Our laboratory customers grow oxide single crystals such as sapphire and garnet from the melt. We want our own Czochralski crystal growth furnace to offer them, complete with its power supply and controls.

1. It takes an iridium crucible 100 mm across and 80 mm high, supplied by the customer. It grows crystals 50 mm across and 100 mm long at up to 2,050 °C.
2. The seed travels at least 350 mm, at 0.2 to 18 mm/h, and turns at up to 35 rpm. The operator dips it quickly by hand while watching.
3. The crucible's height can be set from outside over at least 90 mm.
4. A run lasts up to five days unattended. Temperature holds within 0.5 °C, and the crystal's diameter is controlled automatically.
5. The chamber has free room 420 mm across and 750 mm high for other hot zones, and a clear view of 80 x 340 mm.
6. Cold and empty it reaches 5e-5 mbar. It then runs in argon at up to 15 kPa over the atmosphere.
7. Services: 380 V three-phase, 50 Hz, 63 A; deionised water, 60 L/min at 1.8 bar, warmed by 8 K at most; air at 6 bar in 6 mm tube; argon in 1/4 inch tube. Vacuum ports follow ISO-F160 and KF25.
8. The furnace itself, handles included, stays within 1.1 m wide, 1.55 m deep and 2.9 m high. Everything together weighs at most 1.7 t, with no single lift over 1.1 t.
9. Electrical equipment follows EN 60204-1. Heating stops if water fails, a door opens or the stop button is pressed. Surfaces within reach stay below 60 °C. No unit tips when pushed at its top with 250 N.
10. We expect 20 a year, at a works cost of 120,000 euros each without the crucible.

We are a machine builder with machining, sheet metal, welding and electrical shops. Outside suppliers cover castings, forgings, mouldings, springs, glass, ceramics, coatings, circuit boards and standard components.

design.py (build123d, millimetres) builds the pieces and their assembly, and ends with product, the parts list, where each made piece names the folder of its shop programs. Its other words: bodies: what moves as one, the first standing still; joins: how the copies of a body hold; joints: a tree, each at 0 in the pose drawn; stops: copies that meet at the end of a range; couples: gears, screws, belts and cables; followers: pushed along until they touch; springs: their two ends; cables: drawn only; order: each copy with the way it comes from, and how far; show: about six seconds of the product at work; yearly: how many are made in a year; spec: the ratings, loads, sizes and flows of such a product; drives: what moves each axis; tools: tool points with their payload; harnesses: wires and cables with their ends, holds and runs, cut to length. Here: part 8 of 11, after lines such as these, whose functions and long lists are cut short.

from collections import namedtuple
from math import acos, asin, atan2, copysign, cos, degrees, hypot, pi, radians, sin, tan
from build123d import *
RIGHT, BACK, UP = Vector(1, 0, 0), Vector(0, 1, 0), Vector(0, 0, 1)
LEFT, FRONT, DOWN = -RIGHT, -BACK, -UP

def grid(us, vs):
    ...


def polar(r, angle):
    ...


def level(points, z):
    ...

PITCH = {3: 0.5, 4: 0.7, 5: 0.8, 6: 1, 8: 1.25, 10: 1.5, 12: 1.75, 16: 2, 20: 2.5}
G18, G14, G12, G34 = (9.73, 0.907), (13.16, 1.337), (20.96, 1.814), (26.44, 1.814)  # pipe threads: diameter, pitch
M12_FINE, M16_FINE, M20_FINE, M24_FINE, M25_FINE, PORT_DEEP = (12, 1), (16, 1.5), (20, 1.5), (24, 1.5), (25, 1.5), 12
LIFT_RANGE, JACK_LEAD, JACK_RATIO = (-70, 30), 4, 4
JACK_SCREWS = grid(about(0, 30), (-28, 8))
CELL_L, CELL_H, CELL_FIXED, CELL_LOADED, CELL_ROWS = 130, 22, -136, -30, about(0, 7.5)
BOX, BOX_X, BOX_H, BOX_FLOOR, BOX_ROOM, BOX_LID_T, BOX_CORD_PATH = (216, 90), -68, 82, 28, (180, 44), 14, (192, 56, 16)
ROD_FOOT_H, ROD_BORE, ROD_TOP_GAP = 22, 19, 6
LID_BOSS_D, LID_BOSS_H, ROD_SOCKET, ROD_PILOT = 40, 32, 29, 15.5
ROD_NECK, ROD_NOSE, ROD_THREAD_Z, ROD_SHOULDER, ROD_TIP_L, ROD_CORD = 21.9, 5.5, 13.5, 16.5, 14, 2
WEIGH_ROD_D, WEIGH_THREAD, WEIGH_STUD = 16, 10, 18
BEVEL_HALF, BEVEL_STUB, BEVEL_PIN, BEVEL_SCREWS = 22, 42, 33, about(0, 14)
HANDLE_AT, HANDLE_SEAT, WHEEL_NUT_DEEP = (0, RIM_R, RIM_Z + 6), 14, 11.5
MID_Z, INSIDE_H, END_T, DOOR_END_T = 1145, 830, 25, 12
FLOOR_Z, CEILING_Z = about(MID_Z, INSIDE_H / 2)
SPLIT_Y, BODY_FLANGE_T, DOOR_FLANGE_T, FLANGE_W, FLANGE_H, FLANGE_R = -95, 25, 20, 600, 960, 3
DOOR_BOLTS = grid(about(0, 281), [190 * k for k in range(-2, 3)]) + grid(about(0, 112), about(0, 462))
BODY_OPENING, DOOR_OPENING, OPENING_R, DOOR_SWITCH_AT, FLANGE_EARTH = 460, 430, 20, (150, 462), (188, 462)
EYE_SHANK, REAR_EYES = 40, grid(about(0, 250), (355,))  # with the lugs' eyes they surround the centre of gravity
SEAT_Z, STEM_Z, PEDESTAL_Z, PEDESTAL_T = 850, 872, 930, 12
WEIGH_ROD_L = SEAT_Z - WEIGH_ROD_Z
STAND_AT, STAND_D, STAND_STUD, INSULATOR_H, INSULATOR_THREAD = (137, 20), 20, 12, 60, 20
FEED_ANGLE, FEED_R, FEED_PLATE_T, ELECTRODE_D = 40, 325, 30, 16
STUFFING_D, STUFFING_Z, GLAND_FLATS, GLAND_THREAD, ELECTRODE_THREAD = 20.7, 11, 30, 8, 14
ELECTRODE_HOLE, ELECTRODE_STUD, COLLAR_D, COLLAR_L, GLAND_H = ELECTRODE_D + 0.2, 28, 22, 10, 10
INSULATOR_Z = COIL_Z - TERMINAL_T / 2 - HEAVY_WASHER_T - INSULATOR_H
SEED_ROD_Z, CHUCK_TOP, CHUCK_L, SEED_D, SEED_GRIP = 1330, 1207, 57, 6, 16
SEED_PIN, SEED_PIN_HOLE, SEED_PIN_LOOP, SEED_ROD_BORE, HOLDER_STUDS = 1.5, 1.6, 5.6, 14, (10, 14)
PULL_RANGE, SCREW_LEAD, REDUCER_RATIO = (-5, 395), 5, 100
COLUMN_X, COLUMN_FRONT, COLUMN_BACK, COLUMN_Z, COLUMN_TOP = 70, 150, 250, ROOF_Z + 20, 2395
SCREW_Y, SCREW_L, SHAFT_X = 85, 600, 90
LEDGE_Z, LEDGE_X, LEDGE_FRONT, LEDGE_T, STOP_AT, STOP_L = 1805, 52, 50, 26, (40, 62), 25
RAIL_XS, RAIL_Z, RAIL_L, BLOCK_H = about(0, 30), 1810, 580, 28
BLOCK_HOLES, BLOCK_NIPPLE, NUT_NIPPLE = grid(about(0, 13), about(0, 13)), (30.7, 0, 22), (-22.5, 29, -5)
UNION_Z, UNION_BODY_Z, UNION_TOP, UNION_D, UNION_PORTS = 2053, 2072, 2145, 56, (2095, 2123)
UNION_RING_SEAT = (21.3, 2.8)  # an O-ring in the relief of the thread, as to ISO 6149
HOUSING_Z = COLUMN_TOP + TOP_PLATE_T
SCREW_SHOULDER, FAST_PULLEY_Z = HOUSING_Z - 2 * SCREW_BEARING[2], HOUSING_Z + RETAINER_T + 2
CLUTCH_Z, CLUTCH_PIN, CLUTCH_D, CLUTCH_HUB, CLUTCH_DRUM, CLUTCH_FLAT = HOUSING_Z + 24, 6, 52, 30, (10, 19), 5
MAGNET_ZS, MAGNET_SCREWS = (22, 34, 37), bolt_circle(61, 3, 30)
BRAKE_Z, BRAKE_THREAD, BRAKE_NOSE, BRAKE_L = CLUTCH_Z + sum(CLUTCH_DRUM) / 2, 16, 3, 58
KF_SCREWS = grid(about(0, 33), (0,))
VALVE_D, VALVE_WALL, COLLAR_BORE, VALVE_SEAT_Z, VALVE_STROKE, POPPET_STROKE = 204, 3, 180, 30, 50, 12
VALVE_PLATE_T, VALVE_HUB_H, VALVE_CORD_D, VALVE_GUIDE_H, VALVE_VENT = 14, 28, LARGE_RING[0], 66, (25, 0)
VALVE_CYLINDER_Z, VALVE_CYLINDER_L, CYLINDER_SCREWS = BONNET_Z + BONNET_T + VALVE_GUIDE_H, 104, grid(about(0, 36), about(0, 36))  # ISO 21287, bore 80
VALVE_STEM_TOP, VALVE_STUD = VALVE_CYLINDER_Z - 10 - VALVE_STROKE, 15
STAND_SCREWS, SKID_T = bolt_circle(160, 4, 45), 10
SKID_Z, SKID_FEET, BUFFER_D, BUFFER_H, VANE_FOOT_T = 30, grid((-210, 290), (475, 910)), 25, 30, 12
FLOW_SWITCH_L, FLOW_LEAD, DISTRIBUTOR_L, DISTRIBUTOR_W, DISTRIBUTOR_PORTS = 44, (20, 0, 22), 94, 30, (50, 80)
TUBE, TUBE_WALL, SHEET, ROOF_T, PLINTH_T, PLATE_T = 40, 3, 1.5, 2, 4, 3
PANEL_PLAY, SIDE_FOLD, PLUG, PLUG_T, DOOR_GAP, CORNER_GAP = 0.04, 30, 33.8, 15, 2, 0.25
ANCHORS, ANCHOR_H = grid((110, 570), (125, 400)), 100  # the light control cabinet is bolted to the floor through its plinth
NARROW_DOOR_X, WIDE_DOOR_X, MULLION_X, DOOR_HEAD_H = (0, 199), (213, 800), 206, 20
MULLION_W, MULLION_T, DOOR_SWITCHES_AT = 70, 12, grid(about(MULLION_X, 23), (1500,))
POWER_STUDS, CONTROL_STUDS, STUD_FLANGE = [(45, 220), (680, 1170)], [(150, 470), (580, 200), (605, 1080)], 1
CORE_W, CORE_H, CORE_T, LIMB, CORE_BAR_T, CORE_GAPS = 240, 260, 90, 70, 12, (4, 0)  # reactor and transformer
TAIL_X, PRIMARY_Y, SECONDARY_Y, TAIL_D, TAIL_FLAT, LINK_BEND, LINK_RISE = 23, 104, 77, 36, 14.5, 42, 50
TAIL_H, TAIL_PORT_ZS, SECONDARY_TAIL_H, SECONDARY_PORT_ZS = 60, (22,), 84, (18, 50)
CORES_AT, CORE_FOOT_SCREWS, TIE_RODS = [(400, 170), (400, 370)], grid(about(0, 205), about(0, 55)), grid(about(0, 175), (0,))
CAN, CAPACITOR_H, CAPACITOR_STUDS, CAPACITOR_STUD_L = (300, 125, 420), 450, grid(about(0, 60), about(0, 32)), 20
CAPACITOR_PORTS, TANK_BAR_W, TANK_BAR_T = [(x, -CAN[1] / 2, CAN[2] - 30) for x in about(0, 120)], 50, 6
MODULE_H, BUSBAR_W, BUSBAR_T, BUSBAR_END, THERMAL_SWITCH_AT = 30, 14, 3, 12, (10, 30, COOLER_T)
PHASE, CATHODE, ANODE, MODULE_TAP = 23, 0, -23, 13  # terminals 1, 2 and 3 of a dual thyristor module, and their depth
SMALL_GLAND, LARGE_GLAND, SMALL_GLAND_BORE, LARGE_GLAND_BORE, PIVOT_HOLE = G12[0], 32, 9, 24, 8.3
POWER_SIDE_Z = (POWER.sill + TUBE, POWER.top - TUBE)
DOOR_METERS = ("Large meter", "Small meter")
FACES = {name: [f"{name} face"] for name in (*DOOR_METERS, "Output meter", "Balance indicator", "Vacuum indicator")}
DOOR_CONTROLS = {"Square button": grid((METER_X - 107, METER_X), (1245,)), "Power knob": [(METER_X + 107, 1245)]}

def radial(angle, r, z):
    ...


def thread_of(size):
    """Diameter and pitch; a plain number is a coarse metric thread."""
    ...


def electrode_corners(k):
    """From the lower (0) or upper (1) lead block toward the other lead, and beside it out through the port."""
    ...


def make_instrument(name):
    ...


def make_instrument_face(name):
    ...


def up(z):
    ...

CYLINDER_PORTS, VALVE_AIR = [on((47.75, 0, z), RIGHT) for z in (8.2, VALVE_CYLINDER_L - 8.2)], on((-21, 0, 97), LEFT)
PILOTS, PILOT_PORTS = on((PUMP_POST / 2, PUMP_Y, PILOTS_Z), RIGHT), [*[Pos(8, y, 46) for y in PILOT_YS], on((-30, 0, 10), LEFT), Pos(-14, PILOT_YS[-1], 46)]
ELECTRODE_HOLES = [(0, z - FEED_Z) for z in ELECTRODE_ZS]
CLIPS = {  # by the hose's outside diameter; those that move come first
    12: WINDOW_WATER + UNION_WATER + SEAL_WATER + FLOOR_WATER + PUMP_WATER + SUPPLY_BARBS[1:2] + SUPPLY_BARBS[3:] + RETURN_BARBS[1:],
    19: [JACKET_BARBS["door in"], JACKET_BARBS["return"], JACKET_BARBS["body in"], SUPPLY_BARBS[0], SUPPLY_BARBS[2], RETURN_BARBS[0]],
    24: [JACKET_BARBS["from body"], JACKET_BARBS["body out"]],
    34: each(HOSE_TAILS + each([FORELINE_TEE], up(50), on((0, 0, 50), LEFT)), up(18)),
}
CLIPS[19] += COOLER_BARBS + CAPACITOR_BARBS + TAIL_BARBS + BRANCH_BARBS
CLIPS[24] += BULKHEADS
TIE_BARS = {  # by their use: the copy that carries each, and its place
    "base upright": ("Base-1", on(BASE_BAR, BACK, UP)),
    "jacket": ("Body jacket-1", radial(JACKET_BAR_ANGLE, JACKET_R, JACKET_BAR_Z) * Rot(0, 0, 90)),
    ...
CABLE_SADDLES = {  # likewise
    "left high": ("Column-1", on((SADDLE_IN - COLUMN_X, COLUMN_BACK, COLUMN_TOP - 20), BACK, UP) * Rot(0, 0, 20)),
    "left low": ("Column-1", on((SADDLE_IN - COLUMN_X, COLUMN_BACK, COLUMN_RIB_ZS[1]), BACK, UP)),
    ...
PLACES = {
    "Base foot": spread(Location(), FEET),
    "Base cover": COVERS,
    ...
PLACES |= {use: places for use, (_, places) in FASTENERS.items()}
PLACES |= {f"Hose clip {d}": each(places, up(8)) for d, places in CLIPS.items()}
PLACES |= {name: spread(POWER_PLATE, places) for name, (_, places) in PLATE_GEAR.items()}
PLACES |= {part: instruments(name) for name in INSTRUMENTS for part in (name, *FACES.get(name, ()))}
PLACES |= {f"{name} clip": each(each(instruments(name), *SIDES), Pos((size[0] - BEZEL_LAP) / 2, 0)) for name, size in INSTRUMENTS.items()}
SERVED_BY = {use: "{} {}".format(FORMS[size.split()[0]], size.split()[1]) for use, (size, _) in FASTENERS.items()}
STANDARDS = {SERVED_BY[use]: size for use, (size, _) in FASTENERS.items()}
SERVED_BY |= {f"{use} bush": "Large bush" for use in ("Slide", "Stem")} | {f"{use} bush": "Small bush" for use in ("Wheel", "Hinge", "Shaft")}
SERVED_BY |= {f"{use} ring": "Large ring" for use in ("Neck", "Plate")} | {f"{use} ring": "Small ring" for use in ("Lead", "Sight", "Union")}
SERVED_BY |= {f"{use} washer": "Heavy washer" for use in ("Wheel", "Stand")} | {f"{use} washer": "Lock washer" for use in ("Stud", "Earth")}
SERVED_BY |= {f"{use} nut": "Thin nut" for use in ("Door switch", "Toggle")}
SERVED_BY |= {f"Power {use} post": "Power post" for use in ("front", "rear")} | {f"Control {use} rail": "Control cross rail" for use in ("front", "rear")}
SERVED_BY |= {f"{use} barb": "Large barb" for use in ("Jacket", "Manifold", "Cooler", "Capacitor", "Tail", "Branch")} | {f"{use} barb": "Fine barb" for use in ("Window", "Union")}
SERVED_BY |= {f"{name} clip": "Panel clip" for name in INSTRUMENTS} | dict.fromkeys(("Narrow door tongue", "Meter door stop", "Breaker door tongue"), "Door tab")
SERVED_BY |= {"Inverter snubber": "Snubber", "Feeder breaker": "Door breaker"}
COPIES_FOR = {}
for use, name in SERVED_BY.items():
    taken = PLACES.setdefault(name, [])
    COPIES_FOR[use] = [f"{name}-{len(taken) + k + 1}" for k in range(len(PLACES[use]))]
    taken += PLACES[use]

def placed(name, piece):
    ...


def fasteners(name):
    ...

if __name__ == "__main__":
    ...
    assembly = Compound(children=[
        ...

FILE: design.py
        *placed("Large meter", make_instrument("Large meter")),  # Large meter
        *placed("Large meter", make_instrument_face("Large meter")),  # Large meter face
        *placed("Small meter", make_instrument("Small meter")),  # Small meter
        *placed("Small meter", make_instrument_face("Small meter")),  # Small meter face
        *placed("Output meter", make_instrument("Output meter")),  # Output meter
        *placed("Output meter", make_instrument_face("Output meter")),  # Output meter face
        *placed("Output display", make_instrument("Output display")),  # Output display
        *placed("Speed display", make_instrument("Speed display")),  # Speed display
        *placed("Temperature controller", make_instrument("Temperature controller")),  # Temperature controller
        *placed("Balance indicator", make_instrument("Balance indicator")),  # Balance indicator
        *placed("Balance indicator", make_instrument_face("Balance indicator")),  # Balance indicator face
        *placed("Vacuum indicator", make_instrument("Vacuum indicator")),  # Vacuum indicator
        *placed("Vacuum indicator", make_instrument_face("Vacuum indicator")),  # Vacuum indicator face
        *fasteners("Button screw M4x6"),  # Button screw M4x6
        *fasteners("Button screw M4x12"),  # Button screw M4x12
        *fasteners("Button screw M5x10"),  # Button screw M5x10
        *fasteners("Button screw M6x12"),  # Button screw M6x12
        *fasteners("Button screw M6x16"),  # Button screw M6x16
        *fasteners("Cap screw M4x12"),  # Cap screw M4x12
        *fasteners("Cap screw M4x16"),  # Cap screw M4x16
        *fasteners("Cap screw M4x55"),  # Cap screw M4x55
        *fasteners("Cap screw M5x20"),  # Cap screw M5x20
        *fasteners("Cap screw M5x65"),  # Cap screw M5x65
        *fasteners("Cap screw M6x25"),  # Cap screw M6x25
        *fasteners("Cap screw M6x35"),  # Cap screw M6x35
        *fasteners("Cap screw M8x20"),  # Cap screw M8x20
        *fasteners("Cap screw M8x25"),  # Cap screw M8x25
        *fasteners("Cap screw M8x60"),  # Cap screw M8x60
        *fasteners("Cap screw M8x100"),  # Cap screw M8x100
        *fasteners("Cap screw M8x180"),  # Cap screw M8x180
        *fasteners("Cap screw M10x35"),  # Cap screw M10x35
        *fasteners("Cap screw M12x40"),  # Cap screw M12x40
        *fasteners("Cap screw M16x40"),  # Cap screw M16x40
        *fasteners("Hexagon screw M8x40"),  # Hexagon screw M8x40
        *fasteners("Hexagon screw M10x65"),  # Hexagon screw M10x65
        *fasteners("Nut M6"),  # Nut M6
        *fasteners("Nut M10"),  # Nut M10
    ])

# ================================================================ what the pieces are
STEEL, SHEET_STEEL, GALVANISED, SHAFT_STEEL = "mild steel S235", "steel DC01", "galvanised steel DX51D", "steel C45"
STAINLESS, CORE_STEEL = "stainless steel 304", "electrical steel NO20"
ALUMINIUM, SOFT_ALUMINIUM = "aluminium 6061-T6", "aluminium 5052-H32"
ALUMINA, ZIRCONIA_BRICK = "ceramic Al2O3", "refractory brick ceramic"  # porous zirconia
BLUE, LIGHT_BLUE, SLATE, BLACK = "#234a80 paint", "#345689 paint", "#39424f paint", "#141414 paint"
BEIGE, GREY_BEIGE, MOTOR_BEIGE = "#8c785a paint", "#8f8270 paint", "#7d7057 paint"
BLASTED, POLISHED, GROUND, BLACKENED, CERAMIC = "#7f7d76 stainless", "stainless", "ground steel", "blackened steel", "#dedfd0 ceramic"
JACK = "worm gearbox jack 4:1 with lead screw Tr20 x 4 and travelling nut, 5 kN"
BEVEL = "bevel gearbox 44, 1:1, shafts 10, 4 N m"
GAUGE = "pressure gauge 100, -1 to 5 bar, G1/2 below"
RAIL = "profile rail and carriage 15, standard, 580 long, 11.4 kN"
BALL_SCREW = "ground ball screw 20 x 5 x 600, class C5, preloaded nut, ends to order"
THRUST_BEARING = "angular contact bearing 7002, 15 x 32 x 9"
REDUCER = "strain wave reducer, housed unit 14, 100 to 1, 7.8 N m"
PULL_GEARMOTOR = "DC torque motor with tachometer and 50:1 gearhead, 24 V 15 W, 7 rpm, 1 N m, spigot 44 h6"
CLUTCH = "spring-engaged tooth clutch 10 N m with stationary magnet, released by 24 V 8 W"
SPIN_GEARMOTOR = "DC torque motor with tachometer and 5:1 gearhead, 24 V 25 W, 80 rpm, 1.6 N m"
UNION = "two-way rotary water union M20 x 1.5, ports G1/8, 6 bar"
SPLIT_CLAMP = "two-piece clamp ring KF25, two M5"
LOCK = "cam lock 19 x 40, cam 62, keyed alike"
SMALL_VALVE = "vacuum angle valve KF25 with air actuator, air to open, spring to shut"
CYLINDER = "double-acting air cylinder ISO 21287, bore 80, stroke 50"
GAS_VALVE = "vacuum-tight stainless mini ball valve G1/4, male to female, T handle"
MAIN_COCK = "ball valve G3/4, male to female, T handle, 15 bar"
DOOR_SENSOR = "fail-safe inductive sensor M12 x 1, flush, 2 mm, 24 V, two outputs, M12 plug"
END_SWITCH = "compact limit switch with sprung plunger, 24 V 3 A"
WIRING_DUCT = "slotted wiring duct 40 x 80, 400 long, with cover"
# name, grams, finish of the case, finish of the face
SOLD_AS = {
    "Large meter": ("moving-coil panel meter 120 x 120", 350, "black plastic", "#c5cbd3 plastic"),
    "Small meter": ("moving-coil panel meter 80 x 80", 180, "black plastic", "#c5cbd3 plastic"),
    "Output meter": ("moving-coil panel meter 90 x 50", 120, "black plastic", "#c5cbd3 plastic"),
    "Output display": ("digital panel meter 90 x 44, 24 V", 150, "black plastic"),
    "Speed display": ("digital panel meter 79 x 42, 24 V", 90, "black plastic"),
    "Temperature controller": ("programmable temperature controller 108 x 108, 230 V, output 4 to 20 mA", 700, "black plastic"),
    "Balance indicator": ("weighing indicator 284 x 110, 230 V", 1800, "black plastic", "#1d2a26 plastic"),
    "Vacuum indicator": ("two-channel vacuum gauge controller, 19 inch, 230 V", 4500, "#b9b9b2 paint", "#141414 plastic"),
}


def made(material, finish, threads=()):
    return {"material": material, "finish": finish} | ({"threads": threads} if threads else {})


def bought(name, finish, grams, material="steel", threads=()):
    return {"bought": name, "grams": grams} | made(material, finish, threads)


def standard(name):
    return {"bought": name}


def tapped(d, pitch, points, deep):
    return [{"male": False, "d": d, "pitch": pitch, "from": list(p), "to": list(Vector(p) + deep)} for p in points]


def female(d, pitch, start, end):
    return tapped(d, pitch, [(0, 0, start)], UP * (end - start))[0]


def male(d, pitch, start, end):
    return female(d, pitch, start, end) | {"male": True}


def tail_threads(height, ports):
    return [male(*M16_FINE, height - ELECTRODE_THREAD + 1, height), *tapped(*G14, [(TAIL_FLAT, 0, z) for z in ports], LEFT * 9)]


def electrode_thread(k):
    return [t | {"male": True} for t in tapped(*M16_FINE, electrode_corners(k)[-1:], Vector(polar(-ELECTRODE_STUD, FEED_ANGLE)))]


def seal(name, grams):
    return bought(name, "black rubber", grams, "rubber FKM")


def barb(size, thread, grams, screwed=8):
    return bought(f"hose barb fitting {size}, straight", "stainless", grams, STAINLESS, [male(*thread, -screwed, 0)])


def pulley(teeth, bore, grams):
    return bought(f"timing pulley T5, {teeth} teeth, belt 10, bore {bore}", "black anodised", grams, "aluminium")


def device(name, finish):
    return bought(name, finish, 35, "PA6", [male(22, 1, -14, 0)])


def modular(name, grams):
    return bought(name, "light grey plastic", grams, "PA6-GF30 V0")


MODULE_THREADS = tapped(6, 1, [(0, y, MODULE_H) for y in (ANODE, CATHODE, PHASE)], DOWN * MODULE_TAP)
CHAMBER = made(STAINLESS, BLASTED)
PIECES = {
    "Base": made("cast iron", BLUE),
    "Base foot": bought("levelling foot M20 x 40, base 52", "blackened steel", 290, threads=[male(20, 2.5, 12, 52)]),
    "Base cover": made(STEEL, BLUE),
    "Cover knob": bought("fluted thumb screw M8 x 20, head 30", "nickel", 84, threads=[male(8, 1.25, 0, -20)]),
    "Base name plate": made(SOFT_ALUMINIUM, BLACK),
    "Deck cover": made(STEEL, BLUE),
    "Hose grommet": bought("rubber grommet 32 for a hole of 40, wall 18", "black rubber", 14, "rubber EPDM"),
    "Lift foot": made(STEEL, BLACKENED),
    "Guide bar": made(SHAFT_STEEL, GROUND),
    "Lift head": made(STEEL, BLACKENED),
    "Lift slide": made(STEEL, BLACKENED),
    "Large bush": bought("dry plain bush 25 x 32 x 25, PTFE-lined bronze", "bronze", 60, "bronze"),
    "Jack case": bought(JACK, "grey paint", 1500, threads=tapped(6, 1, level(JACK_SCREWS, 0), UP * 14)),
    "Jack screw": bought(JACK, GROUND, 720, threads=[male(20, JACK_LEAD, -230, 0)]),
    "Jack worm": bought(JACK, GROUND, 70),
    "Jack nut": bought(JACK, "bronze", 290, "bronze", [female(20, JACK_LEAD, -10, 34)]),
    "Load cell": bought("platform weighing cell for vacuum, 30 kg, 130 x 30 x 22, class C6", "aluminium", 190, "aluminium", tapped(6, 1, level(grid((CELL_LOADED,), CELL_ROWS), 0), UP * CELL_H)),
    "Rod foot": made(STAINLESS, POLISHED, [female(*thread_of(WEIGH_THREAD), 0, ROD_FOOT_H)]),
    "Fine barb": barb("G1/8, hose 8 mm", G18, 11),
    "Balance box": made(ALUMINIUM, "aluminium"),
    "Box cord": seal("O-ring 142 x 4, FKM", 11),
    "Balance lid": made(STAINLESS, POLISHED, tapped(*M24_FINE, [(-BOX_X, 0, LID_BOSS_H - ROD_PILOT)], DOWN * (ROD_SOCKET - ROD_PILOT - 2.5))),
    "Cell feedthrough": bought("glass-sealed six-pin vacuum feedthrough G1/4, solder cups inside, push-pull socket outside", "stainless", 45, STAINLESS, [male(*G14, -12, 0)]),
    "Weigh rod": made(STAINLESS, POLISHED, [male(*thread_of(WEIGH_THREAD), z, z + WEIGH_STUD) for z in (-WEIGH_STUD, WEIGH_ROD_L)]),
    "Crucible rod": made(STAINLESS, POLISHED, [male(*M24_FINE, ROD_NOSE, ROD_THREAD_Z)]),
    "Rod ring": seal("O-ring 21.5 x 2, FKM", 0.5),
    "Bevel case": bought(BEVEL, BLACK, 210, "aluminium", [t for way in (UP, BACK) for t in tapped(5, 0.8, [Vector(x, 0, 0) - way * BEVEL_HALF for x in BEVEL_SCREWS], way * 9)]),
    "Bevel shaft": bought(BEVEL, GROUND, 30),
    "Cross shaft": made(SHAFT_STEEL, BLACKENED),
    "Lift wheel shaft": made(SHAFT_STEEL, GROUND),
    "Lift dial": made(STEEL, BLACK),
    "Small bush": bought("sintered bush 14 x 18 x 14", "bronze", 9, "sintered bronze"),
    "Handwheel": made(ALUMINIUM, "aluminium"),
    "Wheel key": bought("parallel key DIN6885 A 4 x 4 x 16", GROUND, 2),
    "Heavy washer": bought("heavy washer DIN7349 8.4 x 21 x 4, A2", "stainless", 9, STAINLESS),
    "Wheel nut": bought("self-locking dome nut DIN986 M8, nylon insert", "zinc steel", 6, threads=[female(8, PITCH[8], 0, WHEEL_NUT_DEEP)]),
    "Wheel handle": bought("machine handle DIN39 16, M6", "chrome", 62, threads=[male(6, 1, -9, 0)]),
    "Shaft pin": bought("spring pin ISO 8752 3 x 20", BLACKENED, 0.7, "spring steel"),
    "Body floor": made(STAINLESS, BLASTED, tapped(8, 1.25, [(*STAND_AT, END_T)], DOWN * (STAND_STUD + 2))),
    "Body wall": CHAMBER,
    "Body jacket": CHAMBER,
    "Body roof": CHAMBER,
    "Body flange": made(STAINLESS, BLASTED, tapped(*M12_FINE, [(*DOOR_SWITCH_AT, 0)], DOWN * BODY_FLANGE_T)),
    "Body baffle": CHAMBER,
    "Channel cover": CHAMBER,
    "Door switch": bought(DOOR_SENSOR, "nickel", 30, "brass", [male(*M12_FINE, 1, 50)]),
    "Thin nut": bought("thin nut M12 x 1", "nickel", 4, "brass", [female(*M12_FINE, 0, 4)]),
    "Lug": CHAMBER,
    "Gusset": CHAMBER,
    "Furnace eye": bought("long-shank collar eye bolt M16 x 40, 700 kg, steel C15E, zinc-plated", "zinc steel", 300, threads=[male(16, 2, -EYE_SHANK, 0)]),
    "Neck": CHAMBER,
    "Neck flange": CHAMBER,
    "Column pad": CHAMBER,
    "Pump port": CHAMBER,
    "Feed port": CHAMBER,
    "Port flange": CHAMBER,
    "Port stub": CHAMBER,
    "Gas boss": CHAMBER,
    "Water boss": CHAMBER,
    "Gauge boss": CHAMBER,
    "Roof block": CHAMBER,
    "Sight tube": CHAMBER,
    "Pyrometer": bought("fibre pyrometer head 900 to 2500 C with sealed window, M16 x 1", "stainless", 210, threads=[male(16, 1, -10, 0)]),
    "Relief valve": bought("vacuum-tight relief valve G1/4, opens at 20 kPa", BLACK, 120, "stainless steel 304", [male(*G14, -10, 0)]),
    "Port seal": bought("bonded sealing washer G1/4, stainless with FKM lip", "stainless", 3, STAINLESS),
    "Gauge seal": bought("bonded sealing washer G1/2, stainless with FKM lip", "stainless", 5, STAINLESS),
    "Gas fitting": bought("double-ferrule connector G1/4 for 1/4 inch tube", "stainless", 35, "stainless steel 316", [male(*G14, -8, 0)]),
    "Gas valve": bought(GAS_VALVE, "stainless", 85, "stainless steel 316", [male(*G14, -10, 0), female(*G14, 23, 36)]),
    "Gas valve ball": bought(GAS_VALVE, BLACK, 18, "stainless steel 316"),
    "Dial gauge": bought(GAUGE, BLACK, 290, threads=[male(*G12, -17, 0)]),
    "Gauge dial": bought(GAUGE, "white paint", 10, "aluminium"),
    "Body knuckle": CHAMBER,
    "Hinge washer": made("phosphor bronze", "bronze"),
    "Hinge pin": made(STAINLESS, POLISHED),
    "Door cord": seal("O-ring 842 x 8, FKM", 250),
    "Door flange": CHAMBER,
    "Door end": CHAMBER,
    "Door wall": CHAMBER,
    "Door jacket": CHAMBER,
    "Door knuckle": CHAMBER,
    "Door baffle": CHAMBER,
    "Inlet block": CHAMBER,
    "Return block": CHAMBER,
    "Window seat": CHAMBER,
    "Bore plug": CHAMBER,
    "Window cord": seal("O-ring 306 x 4, FKM", 23),
    "Window pane": made("quartz glass", "clear"),
    "Pane gasket": made("PTFE", "white plastic"),
    "Window frame": CHAMBER,
    "Large barb": barb("G1/4, hose 13 mm", G14, 22),
    "Large ring": seal("O-ring 157 x 5, FKM", 19),
    "Upper seal housing": CHAMBER,
    "Floor ring": seal("O-ring 56 x 4, FKM", 4),
    "Lower seal housing": CHAMBER,
    "Seal jacket": CHAMBER,
    "Hose nipple": CHAMBER,
    "Lip seal": seal("pressure lip seal 25 x 40 x 7 for turning and sliding rods, 5 bar, FKM, with vacuum grease", 9),
    "Seal cap": CHAMBER,
    "Pedestal seat": made(STAINLESS, BLASTED, [female(*thread_of(WEIGH_THREAD), 0, STEM_Z - SEAT_Z)]),
    "Pedestal stem": made(ALUMINA, CERAMIC),
    "Pedestal": made(ALUMINA, CERAMIC),
    "Retaining tube": made("quartz glass", "clear"),
    "Bottom insulation": made(ZIRCONIA_BRICK, CERAMIC),
    "Side insulation": made(ZIRCONIA_BRICK, CERAMIC),
    "Crucible": standard("iridium crucible 100 x 80, wall 2.5") | made("iridium", "silver"),
    "Melt": bought("garnet charge", "#ff9a1e ceramic", 1700, "ceramic") | {"prop": True},
    "Upper shield": made(ZIRCONIA_BRICK, CERAMIC),
    "Shield tape": bought("woven silica band 14 x 1.5", "#cfcdbd fabric", 12, "silica webbing") | {"flexible": True},
    "Crown brick": made(ZIRCONIA_BRICK, CERAMIC),
    "Lid ring": made(ZIRCONIA_BRICK, CERAMIC),
    "Shield lid": made("ceramic ZrO2", "#a3a69c ceramic"),
    "Coil": made("copper", "#4a3d33 copper"),
    "Coil post": made("ceramic machinable", CERAMIC),
    "Post tie": standard("silica twine 1 mm") | made("twine", "#cfcdbd fabric") | {"flexible": True},
    "Lower terminal": made("copper", "copper"),
    "Upper terminal": made("copper", "copper"),
    "Terminal plug": made("copper", "copper"),
    "Small ring": seal("O-ring 17.3 x 2.2, FKM", 0.5),
    "Lead block": made("copper", "silver"),
    "Electrode": made("copper", "copper", electrode_thread(0)),
    "Upper electrode": made("copper", "copper", electrode_thread(1)),
    "Feed plate": made("G10 laminate", "#b9b36a plastic", tapped(*M24_FINE, level(ELECTRODE_HOLES, FEED_PLATE_T), DOWN * (GLAND_THREAD + 2.5))),
    "Feed washer": standard("ISO7089 M10"),
    "Electrode ring": seal("O-ring 16 x 3, FKM", 1),
    "Electrode gland": made("brass C360", "brass", [male(*M24_FINE, -GLAND_THREAD, 0)]),
    "Electrode collar": made("copper", "copper"),
    "Electrode nut": bought("thin nut M16 x 1.5, brass", "brass", 19, "brass", [female(*M16_FINE, 0, 8)]),
    "Electrode guard": made("acetal (POM)", "black plastic"),
    "Coil comb": made("ceramic machinable", CERAMIC),
    "Coil stand": made(STAINLESS, BLASTED, [male(8, 1.25, z, z + STAND_STUD) for z in (-STAND_STUD, INSULATOR_Z - FLOOR_Z)]),
    "Stand insulator": bought("steatite stand-off insulator 25 x 60, M8 both ends", CERAMIC, 70, "ceramic", [female(8, 1.25, z, z + INSULATOR_THREAD) for z in (0, INSULATOR_H - INSULATOR_THREAD)]),
    "Cable end": bought("union end M16 x 1.5 of a water-cooled cable 120 mm2", "brass", 260, "brass", [female(*M16_FINE, 2 - ELECTRODE_THREAD, 0)]),
    "Column": made("cast iron GJL-300", BLUE, tapped(6, 1, [(*STOP_AT, LEDGE_Z - COLUMN_Z)], DOWN * 12)),
    "Stop post": made(SHAFT_STEEL, BLACKENED, [male(6, 1, -10, 0)]),
    "Rail": bought(RAIL, GROUND, 840, "bearing steel"),
    "Rail block": bought(RAIL, GROUND, 180, "bearing steel", tapped(4, 0.7, level(BLOCK_HOLES, BLOCK_H), DOWN * 5) + tapped(6, 1, [BLOCK_NIPPLE], LEFT * 6)),
    "Grease nipple": bought("grease nipple DIN 71412 A, M6", "zinc steel", 3, threads=[male(6, 1, -5, 0)]),
    "Saddle": made(STEEL, BLACK),
    "Spindle head": made("cast iron", BLACK),
    "Seed rod": made(STAINLESS, POLISHED, [female(8, 1.25, 0, HOLDER_STUDS[1] + 3)]),
    "Spindle bearing inner": standard("BEARING 6005"),
    "Spindle bearing outer": standard("BEARING 6005"),
    "Rod circlip": bought("retaining ring DIN 471 for a shaft of 25", BLACKENED, 1.9, "spring steel") | {"flexible": True},
    "Bearing spacer": made(STEEL, BLACKENED),
    "Outer spacer": made(STEEL, BLACKENED),
    "Spindle retainer": made(STEEL, BLACKENED),
    "Spindle pulley": pulley(36, 25, 85),
    "Spindle nut": bought("lock nut KM5, M25 x 1.5", BLACKENED, 25, threads=[female(25, 1.5, 0, 7)]),
    "Head cap": made(STEEL, BLACK),
    "Inner tube": made(STAINLESS, POLISHED),
    "Union rotor": bought(UNION, "brass", 300, "brass", [female(*M20_FINE, UNION_RING_SEAT[1], 18)]),
    "Union body": bought(UNION, "#c9b78c brass", 1100, "brass", [t for z in UNION_PORTS for t in tapped(*G18, [(2 - UNION_D / 2, 0, z - UNION_Z)], RIGHT * 9)]),
    "Union stay": made(STAINLESS, POLISHED),
    "Seed holder": made("molybdenum", "grey steel", [male(6, 1, -HOLDER_STUDS[0], 0), male(8, 1.25, SEED_ROD_Z - CHUCK_TOP, SEED_ROD_Z - CHUCK_TOP + HOLDER_STUDS[1])]),
    "Seed chuck": made("molybdenum", "grey steel", [female(6, 1, CHUCK_L - HOLDER_STUDS[0] - 2, CHUCK_L)]),
    "Seed": bought("oriented garnet seed 6 x 100", "clear", 13, "crystal"),
    "Seed pin": standard("iridium wire 1.5, soft") | made("iridium", "silver"),
    "Motor bracket": made(STEEL, BLACK),
    "Spin motor": bought(SPIN_GEARMOTOR, MOTOR_BEIGE, 2500),
    "Spin gearhead": bought(SPIN_GEARMOTOR, BLACK, 600),
    "Spin motor shaft": bought(SPIN_GEARMOTOR, GROUND, 900),
    "Motor pulley": pulley(18, 10, 28),
    "Spin belt": bought("timing belt T5, 430 long, 10 wide", "black rubber", 10, "rubber"),
    "Ball screw": bought(BALL_SCREW, "bright steel", 1444, "bearing steel", [male(20, SCREW_LEAD, -SCREW_L, 0), male(15, 1, 36, CLUTCH_Z - SCREW_SHOULDER)]),
    "Ball nut": bought(BALL_SCREW, "grey steel", 338, "bearing steel", [female(20, SCREW_LEAD, -10, 41), *tapped(6, 1, [radial(*NUT_NIPPLE).position], Vector(polar(-6, NUT_NIPPLE[0])))]),
    "Floating bearing inner": standard("BEARING 6002"),
    "Floating bearing outer": standard("BEARING 6002"),
    "Thrust bearing inner": bought(THRUST_BEARING, GROUND, 9, "bearing steel"),
    "Thrust bearing outer": bought(THRUST_BEARING, GROUND, 21, "bearing steel"),
    "Top plate": made(STEEL, BLUE, tapped(6, 1, [(*STOP_AT, 0)], UP * 12)),
    "Thrust retainer": made(STEEL, BLACKENED),
    "Circlip": bought("retaining ring DIN 471 for a shaft of 15", BLACKENED, 0.7, "spring steel") | {"flexible": True},
    "Screw pulley": pulley(24, 15, 38),
    "Dowel": bought("hardened dowel pin ISO 8734 6 m6 x 20", GROUND, 4.4),
    "Pulley key": bought("parallel key DIN6885 A 5 x 5 x 12", GROUND, 2.1),
    "Screw nut": bought("lock nut KM2, M15 x 1", BLACKENED, 10, threads=[female(15, 1, 0, 5)]),
    "Pull clutch": bought(CLUTCH, BLACKENED, 180),
    "Clutch rotor": bought(CLUTCH, BLACKENED, 90),
    "Clutch magnet": bought(CLUTCH, BLACKENED, 160),
    "Brake plunger": bought("long-stroke spring plunger M16 x 58 with POM pin and thread lock, 34 to 110 N", BLACKENED, 52, threads=[male(BRAKE_THREAD, 2, BRAKE_NOSE, BRAKE_NOSE + BRAKE_L)]),
    "Reducer case": bought(REDUCER, "grey steel", 480, threads=tapped(4, 0.7, level(MAGNET_SCREWS, -50), UP * 11)),
    "Reducer output": bought(REDUCER, GROUND, 160),
    "Reducer input": bought(REDUCER, GROUND, 90),
    "Pull motor": bought(PULL_GEARMOTOR, MOTOR_BEIGE, 2800),
    "Pull motor shaft": bought(PULL_GEARMOTOR, GROUND, 900),
    "Gear housing": made(ALUMINIUM, BLACK, tapped(BRAKE_THREAD, 2, [(0, COLUMN_FRONT, BRAKE_Z - HOUSING_Z)], FRONT * 12)),
    "Upright shaft": made(SHAFT_STEEL, BLACKENED),
    "Shaft pulley": pulley(24, 16, 50),
    "Fast belt": bought("timing belt T5, 300 long, 10 wide", "black rubber", 7, "rubber"),
    "Hub pin": bought("spring pin ISO 8752 3 x 30", BLACKENED, 1, "spring steel"),
    "Shaft cap": made(ALUMINIUM, BLACK),
    "Wheel bracket": made(STEEL, BLACK),
    "Wheel housing": made(ALUMINIUM, BLACK),
    "Fast wheel shaft": made(SHAFT_STEEL, GROUND),
    "Limit switch": bought(END_SWITCH, "black plastic", 55, "PA6-GF30"),
    "Switch plunger": bought(END_SWITCH, GROUND, 6),
    "Large centring ring": bought("centering ring ISO160, stainless with FKM O-ring and outer ring", "stainless", 130),
    "Small centring ring": bought("centering ring KF25, stainless with FKM O-ring", "stainless", 11),
    "KF clamp": bought(SPLIT_CLAMP, "aluminium", 25, "aluminium", tapped(5, 0.8, [(x, 1, 0) for x, _ in KF_SCREWS], BACK * 8)),
    "KF clamp jaw": bought(SPLIT_CLAMP, "aluminium", 25, "aluminium"),
    "Valve seat": CHAMBER,
    "Valve body": CHAMBER,
    "Valve arm": CHAMBER,
    "Valve flange": CHAMBER,
    "Valve collar": CHAMBER,
    "Bonnet ring": seal("O-ring 188 x 4, FKM", 14),
    "Valve bonnet": CHAMBER,
    "Valve guide": made(ALUMINIUM, "black anodised"),
    "Valve plate": made(STAINLESS, POLISHED, [female(12, 1.75, VALVE_HUB_H, VALVE_HUB_H - VALVE_STUD - 3)]),
    "Valve stem": made(STAINLESS, POLISHED, [male(12, 1.75, z, z + VALVE_STUD) for z in (-VALVE_STUD, VALVE_STEM_TOP - VALVE_SEAT_Z - VALVE_HUB_H)]),
    "Valve bellows": made("stainless steel 316L", POLISHED),
    "Valve spring": made("spring steel", BLACKENED),
    "Valve cylinder": bought(CYLINDER, "aluminium", 1250, "aluminium", tapped(*G18, [port.position for port in CYLINDER_PORTS], LEFT * 7.5)),
    "Valve piston": bought(CYLINDER, "chrome", 400, threads=[female(12, 1.75, VALVE_STEM_TOP - VALVE_CYLINDER_Z, VALVE_STEM_TOP - VALVE_CYLINDER_Z + 20)]),
    "Small valve": bought(SMALL_VALVE, "aluminium", 420, "aluminium", tapped(*G18, [VALVE_AIR.position], RIGHT * 10)),
    "Valve poppet": bought(SMALL_VALVE, "stainless", 90, STAINLESS),
    "Pilot valves": bought("manifold with one 5/2 and three 3/2 solenoid pilot valves G1/8, non-return inlet, silenced exhausts, 24 V 1 W, 7 bar, one M12 plug", "aluminium", 620, "aluminium",
                           [t for port in PILOT_PORTS for t in tapped(*G18, [port.position], port.z_axis.direction * -8)]),
    "Air fitting": bought("push-in fitting G1/8, tube 6, straight", "nickel", 9, "brass", [male(*G18, -6, 0)]),
    "Pirani gauge": bought("Pirani gauge tube KF25, passive", "grey paint", 130),
    "Cold cathode gauge": bought("cold cathode gauge tube KF25, passive", "grey paint", 700),
    "Diffusion pump": bought("oil diffusion pump ISO-F160 with baffle, 800 L/s, 230 V 1200 W", "stainless", 22000, threads=tapped(8, 1.25, level(STAND_SCREWS, 0), UP * 14)),
    "Vane pump": bought("two-stage vane pump 16 m3/h, KF25, 380 V 550 W", "grey paint", 29800, "aluminium and cast iron"),
    "Pump buffer": bought("anti-vibration mount 25 x 30, M8 stud and socket, 35 N/mm", "black rubber", 35, threads=[male(8, 1.25, -SKID_T, 0), female(8, 1.25, BUFFER_H - 10, BUFFER_H)]),
    "Mist filter": bought("oil mist filter KF25, 20 m3/h", "grey paint", 600, "aluminium"),
    "Hose tail": bought("hose adapter KF25", "stainless", 60),
    "Foreline tee": bought("two-way hose adapter KF25", "stainless", 170),
    "Pump skid": made(STEEL, BLUE),
    "Pump post": made(STEEL, BLUE),
    "Pump seat": made(STEEL, BLUE),
    "Manifold": made(ALUMINIUM, "black anodised"),
    "Supply post": made(STEEL, BLACKENED),
    "Return post": made(STEEL, BLACKENED),
    "Small barb": barb("G1/4, hose 8 mm", G14, 20),
    **{f"Hose clip {d}": bought(f"one-ear hose clip {d}, band 7", "stainless", d / 7, STAINLESS) for d in CLIPS},
    "Water valve": bought(MAIN_COCK, "nickel", 290, "brass", [male(*G34, -12, 0), female(*G34, 45, 60)]),
    "Water valve ball": bought(MAIN_COCK, BLACK, 75, "brass"),
    "Port plug": bought("hexagon plug G1/4", "stainless", 20, STAINLESS, [male(*G14, -8, 0)]),
    "Main barb": barb("G3/4, hose 20 mm", G34, 95, 12),
    "Water switch": bought("water pressure switch G1/2, 1 bar, 24 V", "black plastic", 110, threads=[male(*G12, -14, 0)]),
    "Power plinth": made(STEEL, BLUE),
    "Power post": made(STEEL, SLATE),
    "Power cross rail": made(STEEL, SLATE),
    "Power side rail": made(STEEL, SLATE),

    "Mullion": made(STEEL, "#2e2418 paint", tapped(*M12_FINE, [(x - MULLION_X, -MULLION_T / 2, z - POWER_SIDE_Z[0]) for x, z in DOOR_SWITCHES_AT], BACK * MULLION_T)),
    "Door tab": made(STEEL, GREY_BEIGE),
    "Door head": made(STEEL, GREY_BEIGE),
    "Power header": made(SHEET_STEEL, GREY_BEIGE),
    "Frame nut": made(STEEL, BLUE, [female(10, 1.5, 0, PLUG_T)]),
    "Cabinet foot": bought("levelling foot M10 x 44, base 44, 400 kg", "#1c3358 paint", 120, threads=[male(10, 1.5, 22, 66)]),
    "Floor anchor": bought("anchor stud M10, bonded 90 deep into the concrete floor, drawn from the floor up", "zinc steel", 60, threads=[male(10, 1.5, 0, ANCHOR_H)]),
    "Power roof": made(SHEET_STEEL, GREY_BEIGE),
    "Roof screen": made(SHEET_STEEL, GREY_BEIGE),
    "Cabinet eye": bought("eye bolt DIN580 M10, 230 kg, steel C15E, zinc-plated", "zinc steel", 93, threads=[male(10, 1.5, -17, 0)]),
    "Hood spacer": made(STEEL, BLACKENED),
    "Roof hood": made(SHEET_STEEL, GREY_BEIGE),
    "Power left side": made(SHEET_STEEL, GREY_BEIGE),
    "Power right side": made(SHEET_STEEL, GREY_BEIGE),
    "Power back": made(SHEET_STEEL, GREY_BEIGE),
    "Narrow door": made(SHEET_STEEL, GREY_BEIGE),
    "Meter door": made(SHEET_STEEL, GREY_BEIGE),
    "Door pivot": bought("shoulder screw 8 x 4, M6", BLACKENED, 8, threads=[male(6, 1, -9, 0)]),
    "Pivot washer": bought("thrust washer 8.4 x 16 x 2", "bronze", 2, "bronze"),
    "Lock barrel": bought(LOCK, "#5c5238 brass", 40, "zinc die-cast", [male(19, 1, -TUBE, 0)]),
    "Lock plug": bought(LOCK, "#5c5238 brass", 35, "zinc die-cast", [female(5, 0.8, -TUBE - 3, 9 - TUBE)]),
    "Lock cam": bought(LOCK, "zinc steel", 27),
    "Lock nut": bought(LOCK, "zinc steel", 3, threads=[female(19, 1, 0, 3)]),
    "Power sign": made(SOFT_ALUMINIUM, "#25262f paint"),
    "Tag": made(SOFT_ALUMINIUM, "#55534a paint"),
    "Square button": device("lit push button 22 mm, oblong head, 24 V", "#2a1512 plastic"),
    "Power knob": device("potentiometer 22 mm with knob, 10 k", "black plastic"),
    "Power plate": made(GALVANISED, "zinc steel"),
    "Main breaker": bought("moulded-case breaker 3-pole 125 A 25 kA, set to 63 A", "dark grey plastic", 660, "BMC"),
    "Mains isolator": bought("flush-mounted rotary switch-disconnector 3-pole 690 V 100 A, padlockable handle, shrouded terminals, with N and PE terminals", "dark grey plastic", 480, "PA6-GF30 V0"),
    "DIN rail": bought("top-hat rail 35 x 7.5, 400 long", "zinc steel", 140),
    "Main contactor": modular("contactor 3-pole 65 A with twin clamps, coil 24 V DC", 555),
    "Branch breaker": modular("circuit breaker 2-pole C16 400 V", 140),
    "Rail supply": modular("rail power supply 24 V 5 A 120 W", 600),
    "Pump contactor": modular("contactor 3-pole 25 A, coil 24 V DC", 350),
    "Motor breaker": modular("motor protection breaker 3-pole, 1 to 1.6 A, with phase failure trip", 260),
    "Safety relay": modular("safety relay 24 V, three safety contacts of 6 A", 190),
    "Terminal row": bought("terminal block for a top-hat rail, 20 poles 0.2 to 6 mm2, 41 A 800 V, with plug-in bridges", "light grey plastic", 190, "brass in PA6"),
    "Cooling plate": made(ALUMINIUM, "aluminium"),
    "Line fuses": modular("3-pole fuse holder NH00 with semiconductor fuses 80 A 690 V", 1050),
    "Current transformer": modular("window current transformer 75 A to 0.1 A, window 21", 190),
    "Sync transformer": bought("three-phase signal transformer 380 V to 18 V, 15 VA", "black plastic", 950, "copper and iron in resin"),
    "Snubber": bought("RC snubber for two thyristors, 0.1 uF 22 ohm 1600 V, thick-film resistors on an insulated metal base, each rated 200 W on a cold plate", "grey plastic", 170, "PBT"),
    "Shunt": bought("shunt 100 A 75 mV on an insulating base, studs M8, sense terminals fused 1 A 1000 V DC", "brass", 170, "brass"),
    "Thermal switch": bought("thermal switch with M4 stud, opens at 70 C", "black plastic", 5, "PPS", [male(4, 0.7, -6, 0)]),
    "Earth block": bought("earthing terminal block for a top-hat rail, 16 clamps 0.5 to 16 mm2", "#6a9a2a plastic", 120, "brass in PA6"),
    "Tie bar": bought("offset cable lacing bar 440 x 10 x 3, 20 high, to weld or screw on", "stainless", 110, STAINLESS),
    "Earth stud": bought("earthing weld stud M6 x 12 with a flange of 13, copper-plated", "copper", 3, threads=[male(6, 1, STUD_FLANGE, 12)]),
    "Lock washer": bought("serrated lock washer DIN6798 A 6.4", "zinc steel", 0.4, "spring steel"),
    "Cable saddle": bought("bond-on cable tie base 28 x 28, heat-stabilised", "black plastic", 3, "PA6"),
    "Door catch": bought("magnetic door catch, 40 N", "black plastic", 25, "PA6"),
    "Rectifier module": bought("dual thyristor module 34 mm, 1600 V 130 A", "white plastic", 165, "PBT on copper", MODULE_THREADS),
    "Inverter module": bought("dual fast thyristor module 34 mm, 1400 V 150 A", "white plastic", 165, "PBT on copper", MODULE_THREADS),
    "Plus bar": made("copper", "tin"),
    "Return bar": made("copper", "tin"),
    "Board spacer": bought("spacer sleeve 4.3 x 8 x 10", "white plastic", 0.4, "PA6"),
    "Firing board": made("FR4", "green plastic"),
    "Tank capacitor": bought("water-cooled induction heating capacitor 750 V 40 uF 2.5 kHz", "aluminium", 24000, "aluminium", tapped(*G14, CAPACITOR_PORTS, BACK * PORT_DEEP)
                             + [stud | {"male": True} for stud in tapped(10, 1.5, level(CAPACITOR_STUDS, CAPACITOR_H), UP * CAPACITOR_STUD_L)]),
    "Tank bar": made("copper", "tin"),
    "Winding tail": made("copper", "copper", tail_threads(TAIL_H, TAIL_PORT_ZS)),
    "Core foot": made(STEEL, BLACK, tapped(10, 1.5, level(TIE_RODS, 0), UP * CORE_BAR_T)),
    "Core": made(CORE_STEEL, "grey steel"),
    "Coil former": made("insulation winding", "#b59a4a plastic"),
    "Gap shim": made("G10 laminate", "#9aa866 plastic"),
    "Reactor winding": made("copper winding", "copper"),
    "Transformer core": made("nanocrystalline iron ribbon", "grey steel"),
    "Primary winding": made("copper winding", "copper"),
    "Winding barrier": made("insulation winding", "#b9b36a plastic"),
    "Secondary winding": made("copper winding", "copper"),
    "Winding link": made("copper", "copper"),
    "Secondary tail": made("copper", "copper", tail_threads(SECONDARY_TAIL_H, SECONDARY_PORT_ZS)),
    "Core bar": made(STEEL, BLACK),
    "Tie rod": standard("ROD M10x370"),
    "Large gland": bought("cable gland M32 x 1.5, clamps 16 to 25 mm", "black plastic", 30, "PA6", [male(LARGE_GLAND, 1.5, -9, 0)]),
    "Large gland nut": bought("gland lock nut M32 x 1.5", "black plastic", 5, "PA6", [female(LARGE_GLAND, 1.5, 0, 6)]),
    "Small gland": bought("cable gland G1/2, clamps 6 to 12 mm", "black plastic", 12, "PA6", [male(*G12, -9, 0)]),
    "Bulkhead barb": barb("G1/2 bulkhead, hose 16 mm", G12, 90, 30),
    "Bulkhead nut": bought("back nut G1/2", "brass", 14, "brass", [female(*G12, 0, 6)]),
    "Distributor": bought("brass distributor G1/2 to two G1/4", "brass", 520, "brass", [female(*G12, 0, 24), *tapped(*G14, [(0, -DISTRIBUTOR_W / 2, z) for z in DISTRIBUTOR_PORTS], BACK * 10)]),
    "Flow switch": bought("in-line water flow switch G1/4, reed contact 24 V on tabs 4.8, set from 1 to 8 L/min", "brass", 80, "brass", [male(*G14, -8, 0), female(*G14, FLOW_SWITCH_L - 10, FLOW_SWITCH_L)]),
    "Cable cleat": made("G10 laminate", "#b9b36a plastic"),
    "Water coupler": bought("quick hose coupler plug for 16 mm hose", "black plastic", 60, "PP"),
    "Mains plug": bought("industrial plug 5-pole 400 V 63 A", "black plastic", 700, "PA6"),
    "Control plinth": made(STEEL, LIGHT_BLUE),
    "Control front post": made(STEEL, LIGHT_BLUE),
    "Control rear post": made(STEEL, LIGHT_BLUE),
    "Control cross rail": made(STEEL, LIGHT_BLUE),
    "Control side rail": made(STEEL, LIGHT_BLUE),
    "Control roof": made(SHEET_STEEL, LIGHT_BLUE),
    "Louvred side": made(SHEET_STEEL, BEIGE),
    "Lower left side": made(SHEET_STEEL, BEIGE),
    "Lower right side": made(SHEET_STEEL, BEIGE),
    "Control back": made(SHEET_STEEL, BEIGE),
    "Fascia": made(SHEET_STEEL, BEIGE),
    "Control sign": made(SOFT_ALUMINIUM, "#25262f paint"),
    "Instrument panel": made(SHEET_STEEL, "#222224 paint"),
    "Breaker door": made(SHEET_STEEL, BEIGE),
    "Lock door": made(SHEET_STEEL, BEIGE),
    "Breaker bezel": made(ALUMINIUM, BEIGE),
    "Breaker plate": made(SHEET_STEEL, "#1c2c58 paint"),
    "Door breaker": modular("circuit breaker 3-pole C32 400 V", 204),
    "Breaker strap": made(GALVANISED, "zinc steel"),
    "Set knob": device("ten-turn potentiometer 22 mm with counting dial, 10 k", "aluminium"),
    "Red button": device("latching lit push button 22 mm, 24 V", "#a3122a plastic"),
    "Signal lamp": device("signal lamp 22 mm, red, 24 V", "#a81a1a plastic"),
    "Stop button": device("emergency stop 22 mm, head 40, two break contacts", "#e0202e plastic"),
    "Device nut": bought("panel nut M22 x 1", "black plastic", 2, "PA6", [female(22, 1, 0, 5)]),
    "Toggle": bought("toggle switch M12, two-pole changeover", "black plastic", 20, threads=[male(*M12_FINE, -10, 0)]),
    "Balance keys": bought(SOLD_AS["Balance indicator"][0], "#4a8cc4 plastic", 10, "PET"),
    "Controller keys": bought(SOLD_AS["Temperature controller"][0], "light grey plastic", 3, "PET"),
    "Vacuum rocker": bought(SOLD_AS["Vacuum indicator"][0], "black plastic", 4, "PA6"),
    "Control plate": made(GALVANISED, "zinc steel"),
    "Drive board": made("FR4", "green plastic"),
    "Wiring duct": bought(WIRING_DUCT, "grey plastic", 115, "PVC"),
    "Duct cover": bought(WIRING_DUCT, "grey plastic", 40, "PVC"),
    "Indicator shelf": made(SHEET_STEEL, LIGHT_BLUE),
    "Panel clip": bought("ratchet clip for a panel instrument", "grey plastic", 2, "ABS"),
}
PIECES |= {name: standard(size) for name, size in STANDARDS.items()}
for use in ("Door bolt", "Window screw", "Lead bolt", "Stand bolt", "Cell screw"):  # no zinc in the vacuum, no magnetic steel in the field
    PIECES[SERVED_BY[use]] |= made("stainless steel 316", "stainless")
for name, (sold_as, grams, case_finish, *face_finish) in SOLD_AS.items():
    PIECES |= {name: bought(sold_as, case_finish, grams, "ABS")} | {face: bought(sold_as, *face_finish, 10, "acrylic") for face in FACES.get(name, ())}
PIECES = {name: piece if "bought" in piece else {"folder": name.lower().replace(" ", "_")} | piece for name, piece in PIECES.items()}


# ================================================================ bodies and joints
def every(*names):
    """All copies of the pieces or for the uses named; a copy's own name stands for itself."""
    return [copy for name in names for copy in ([f"{name}-{k + 1}" for k in range(len(PLACES.get(name, [0])))] if name in PIECES else COPIES_FOR.get(name, [name]))]


def some(name, first, last=None):
    return every(name)[first - 1:last or first]


def whole(*names):
    return every(*[part for name in names for part in (name, *FACES.get(name, ()), f"{name} clip")])


def way(place, direction=UP):
    return Vector([round(v, 6) for v in (place * Pos(direction)).position - place.position])


def spot(place, z=0.0):
    return [round(v, 3) for v in (place * up(z)).position]


def place_of(copy):
    name, _, number = copy.rpartition("-")
    return PLACES[name][int(number) - 1]


def hinge(name, place, on_body="frame", **more):
    return {"name": name, "type": "hinge", "on": on_body, "moves": name, "at": spot(place), "axis": list(way(place))} | more


def wheel_parts(k):
    return [every(name)[k - 1] for name in ("Handwheel", "Wheel key", "Wheel washer", "Wheel nut", "Wheel handle")]


def stud_parts(k):
    return [every(name)[k - 1] for name in ("Earth stud", "Stud washer", "Stud nut")]


def earth_parts(*ks):
    return [every(name)[k - 1] for k in ks for name in ("Earth washer", "Earth screw")]


def holders(*hosts):
    """The tie bars and cable saddles on these copies."""
    return [copy for copy, host, _ in HOLDERS.values() if host in every(*hosts)]


HOLDERS = {use: (f"{name}-{k + 1}", *held) for name, uses in (("Tie bar", TIE_BARS), ("Cable saddle", CABLE_SADDLES)) for k, (use, held) in enumerate(uses.items())}
DOOR_BOLT_NAMES = [f"door bolt {k + 1}" for k in range(len(DOOR_BOLTS))]
DOOR_BOLT_OUT, DOOR_OPEN, CONTROL_DOOR_OPEN = 21 * 360, 90, 124
POPPET_NAMES, COCK_NAMES = ["vent valve", "roughing valve", "backing valve"], ["argon inlet", "argon outlet", "water valve"]
LIMIT_NAMES = ["lower limit", "upper limit"]
BODIES = {
    "frame": ["Base-1"],
    "pull": every("Saddle", "Rail block", "Block screw", "Spindle head", "Head screw", "Ball nut", "Ball nut screw", "Spindle bearing outer", "Outer spacer", "Head cap", "Head cap screw",
                  "Spindle retainer", "Spindle retainer screw", "Grease nipple", *some("Dowel", 1, 2),
                  "Union body", "Union stay", "Stay screw", "Union barb", *some("Hose clip 12", 3, 4), "Motor bracket", "Motor bracket screw", "Spin motor", "Spin gearhead", "Spin motor screw", "Spin motor nut", "Spin belt"),
    "seed rotation": every("Seed rod", "Rod circlip", "Spindle bearing inner", "Bearing spacer", "Spindle pulley", "Pulley key-1", "Spindle nut", "Inner tube", "Union rotor", "Union ring", "Seed holder", "Seed chuck", "Seed", "Seed pin"),
    "spin motor": every("Spin motor shaft", "Motor pulley", "Shaft pin-6"),
    "pull screw": every("Ball screw", "Floating bearing inner", "Thrust bearing inner", "Screw pulley", "Pulley key-2", "Screw nut", "Pull clutch", "Clutch rotor", "Reducer output", "Hub pin-1"),
    "pull motor": every("Pull motor shaft", "Reducer input"),
    "upright shaft": every("Upright shaft", "Shaft pulley", "Hub pin-2", "Bevel shaft-4", "Shaft pin-5"),
    "fast wheel": every("Fast wheel shaft", "Bevel shaft-3", "Shaft pin-4", *wheel_parts(2)),
    "crucible lift": every("Lift slide", "Slide bush", "Jack nut", "Jack nut screw", "Load cell", "Cell screw", "Rod foot", "Rod foot screw", "Crucible rod", "Rod ring", "Pedestal seat",
                           "Pedestal stem", "Pedestal", "Retaining tube", "Bottom insulation", "Side insulation", "Crucible", "Melt", "Upper shield", "Shield tape",
                           "Crown brick", "Lid ring", "Shield lid", "Balance box", "Box screw", "Box cord", "Balance lid", "Box lid screw", "Cell feedthrough", "Port seal-4", "Weigh rod", *holders("Balance box")),
    "jack screw": every("Jack screw"),
    "cross shaft": every("Cross shaft", "Jack worm", "Bevel shaft-2", "Shaft pin-2", "Shaft pin-3"),
    "lift wheel": every("Lift wheel shaft", "Bevel shaft-1", "Shaft pin-1", *wheel_parts(1)),
    "chamber door": every("Door flange", "Door end", "Door wall", "Door jacket", "Door knuckle", "Inlet block", "Return block", "Window seat", "Window cord", "Window pane",
                          "Pane gasket", "Window frame", "Window screw", "Window barb", *some("Jacket barb", 1, 3), "Hinge bush", "Door baffle", "Bore plug",
                          *some("Hose clip 12", 1, 2), *some("Hose clip 19", 1, 2), "Hose clip 24-1"),
    "main valve": every("Valve plate", "Plate ring", "Valve stem", "Valve piston"),
    **{name: [copy] for name, copy in zip(POPPET_NAMES + COCK_NAMES + LIMIT_NAMES, every("Valve poppet", "Gas valve ball", "Water valve ball", "Switch plunger"))},
    "narrow door": every("Narrow door", "Narrow door tongue", *stud_parts(1)),
    "meter door": every("Meter door", "Power sign", "Tag", *DOOR_CONTROLS, *some("Device nut", 1, 3), "Lock barrel-1", "Lock nut-1", *stud_parts(2), *holders("Meter door")) + whole(*DOOR_METERS),
    "breaker door": every("Breaker door", "Breaker door tongue", "Breaker bezel", "Bezel screw", "Breaker plate", "Door breaker-1", "Breaker strap", "Strap screw", *holders("Breaker door"), *stud_parts(3)),
    "lock door": every("Lock door", *some("Lock barrel", 2, 3), *some("Lock nut", 2, 3), *stud_parts(4)),
    **{f"{which} lock": [every(name)[k] for name in ("Lock plug", "Lock cam", "Cam screw")] for k, which in enumerate(("power", "upper", "lower"))},
} | {name: [copy] for name, copy in zip(DOOR_BOLT_NAMES, every("Door bolt"))}
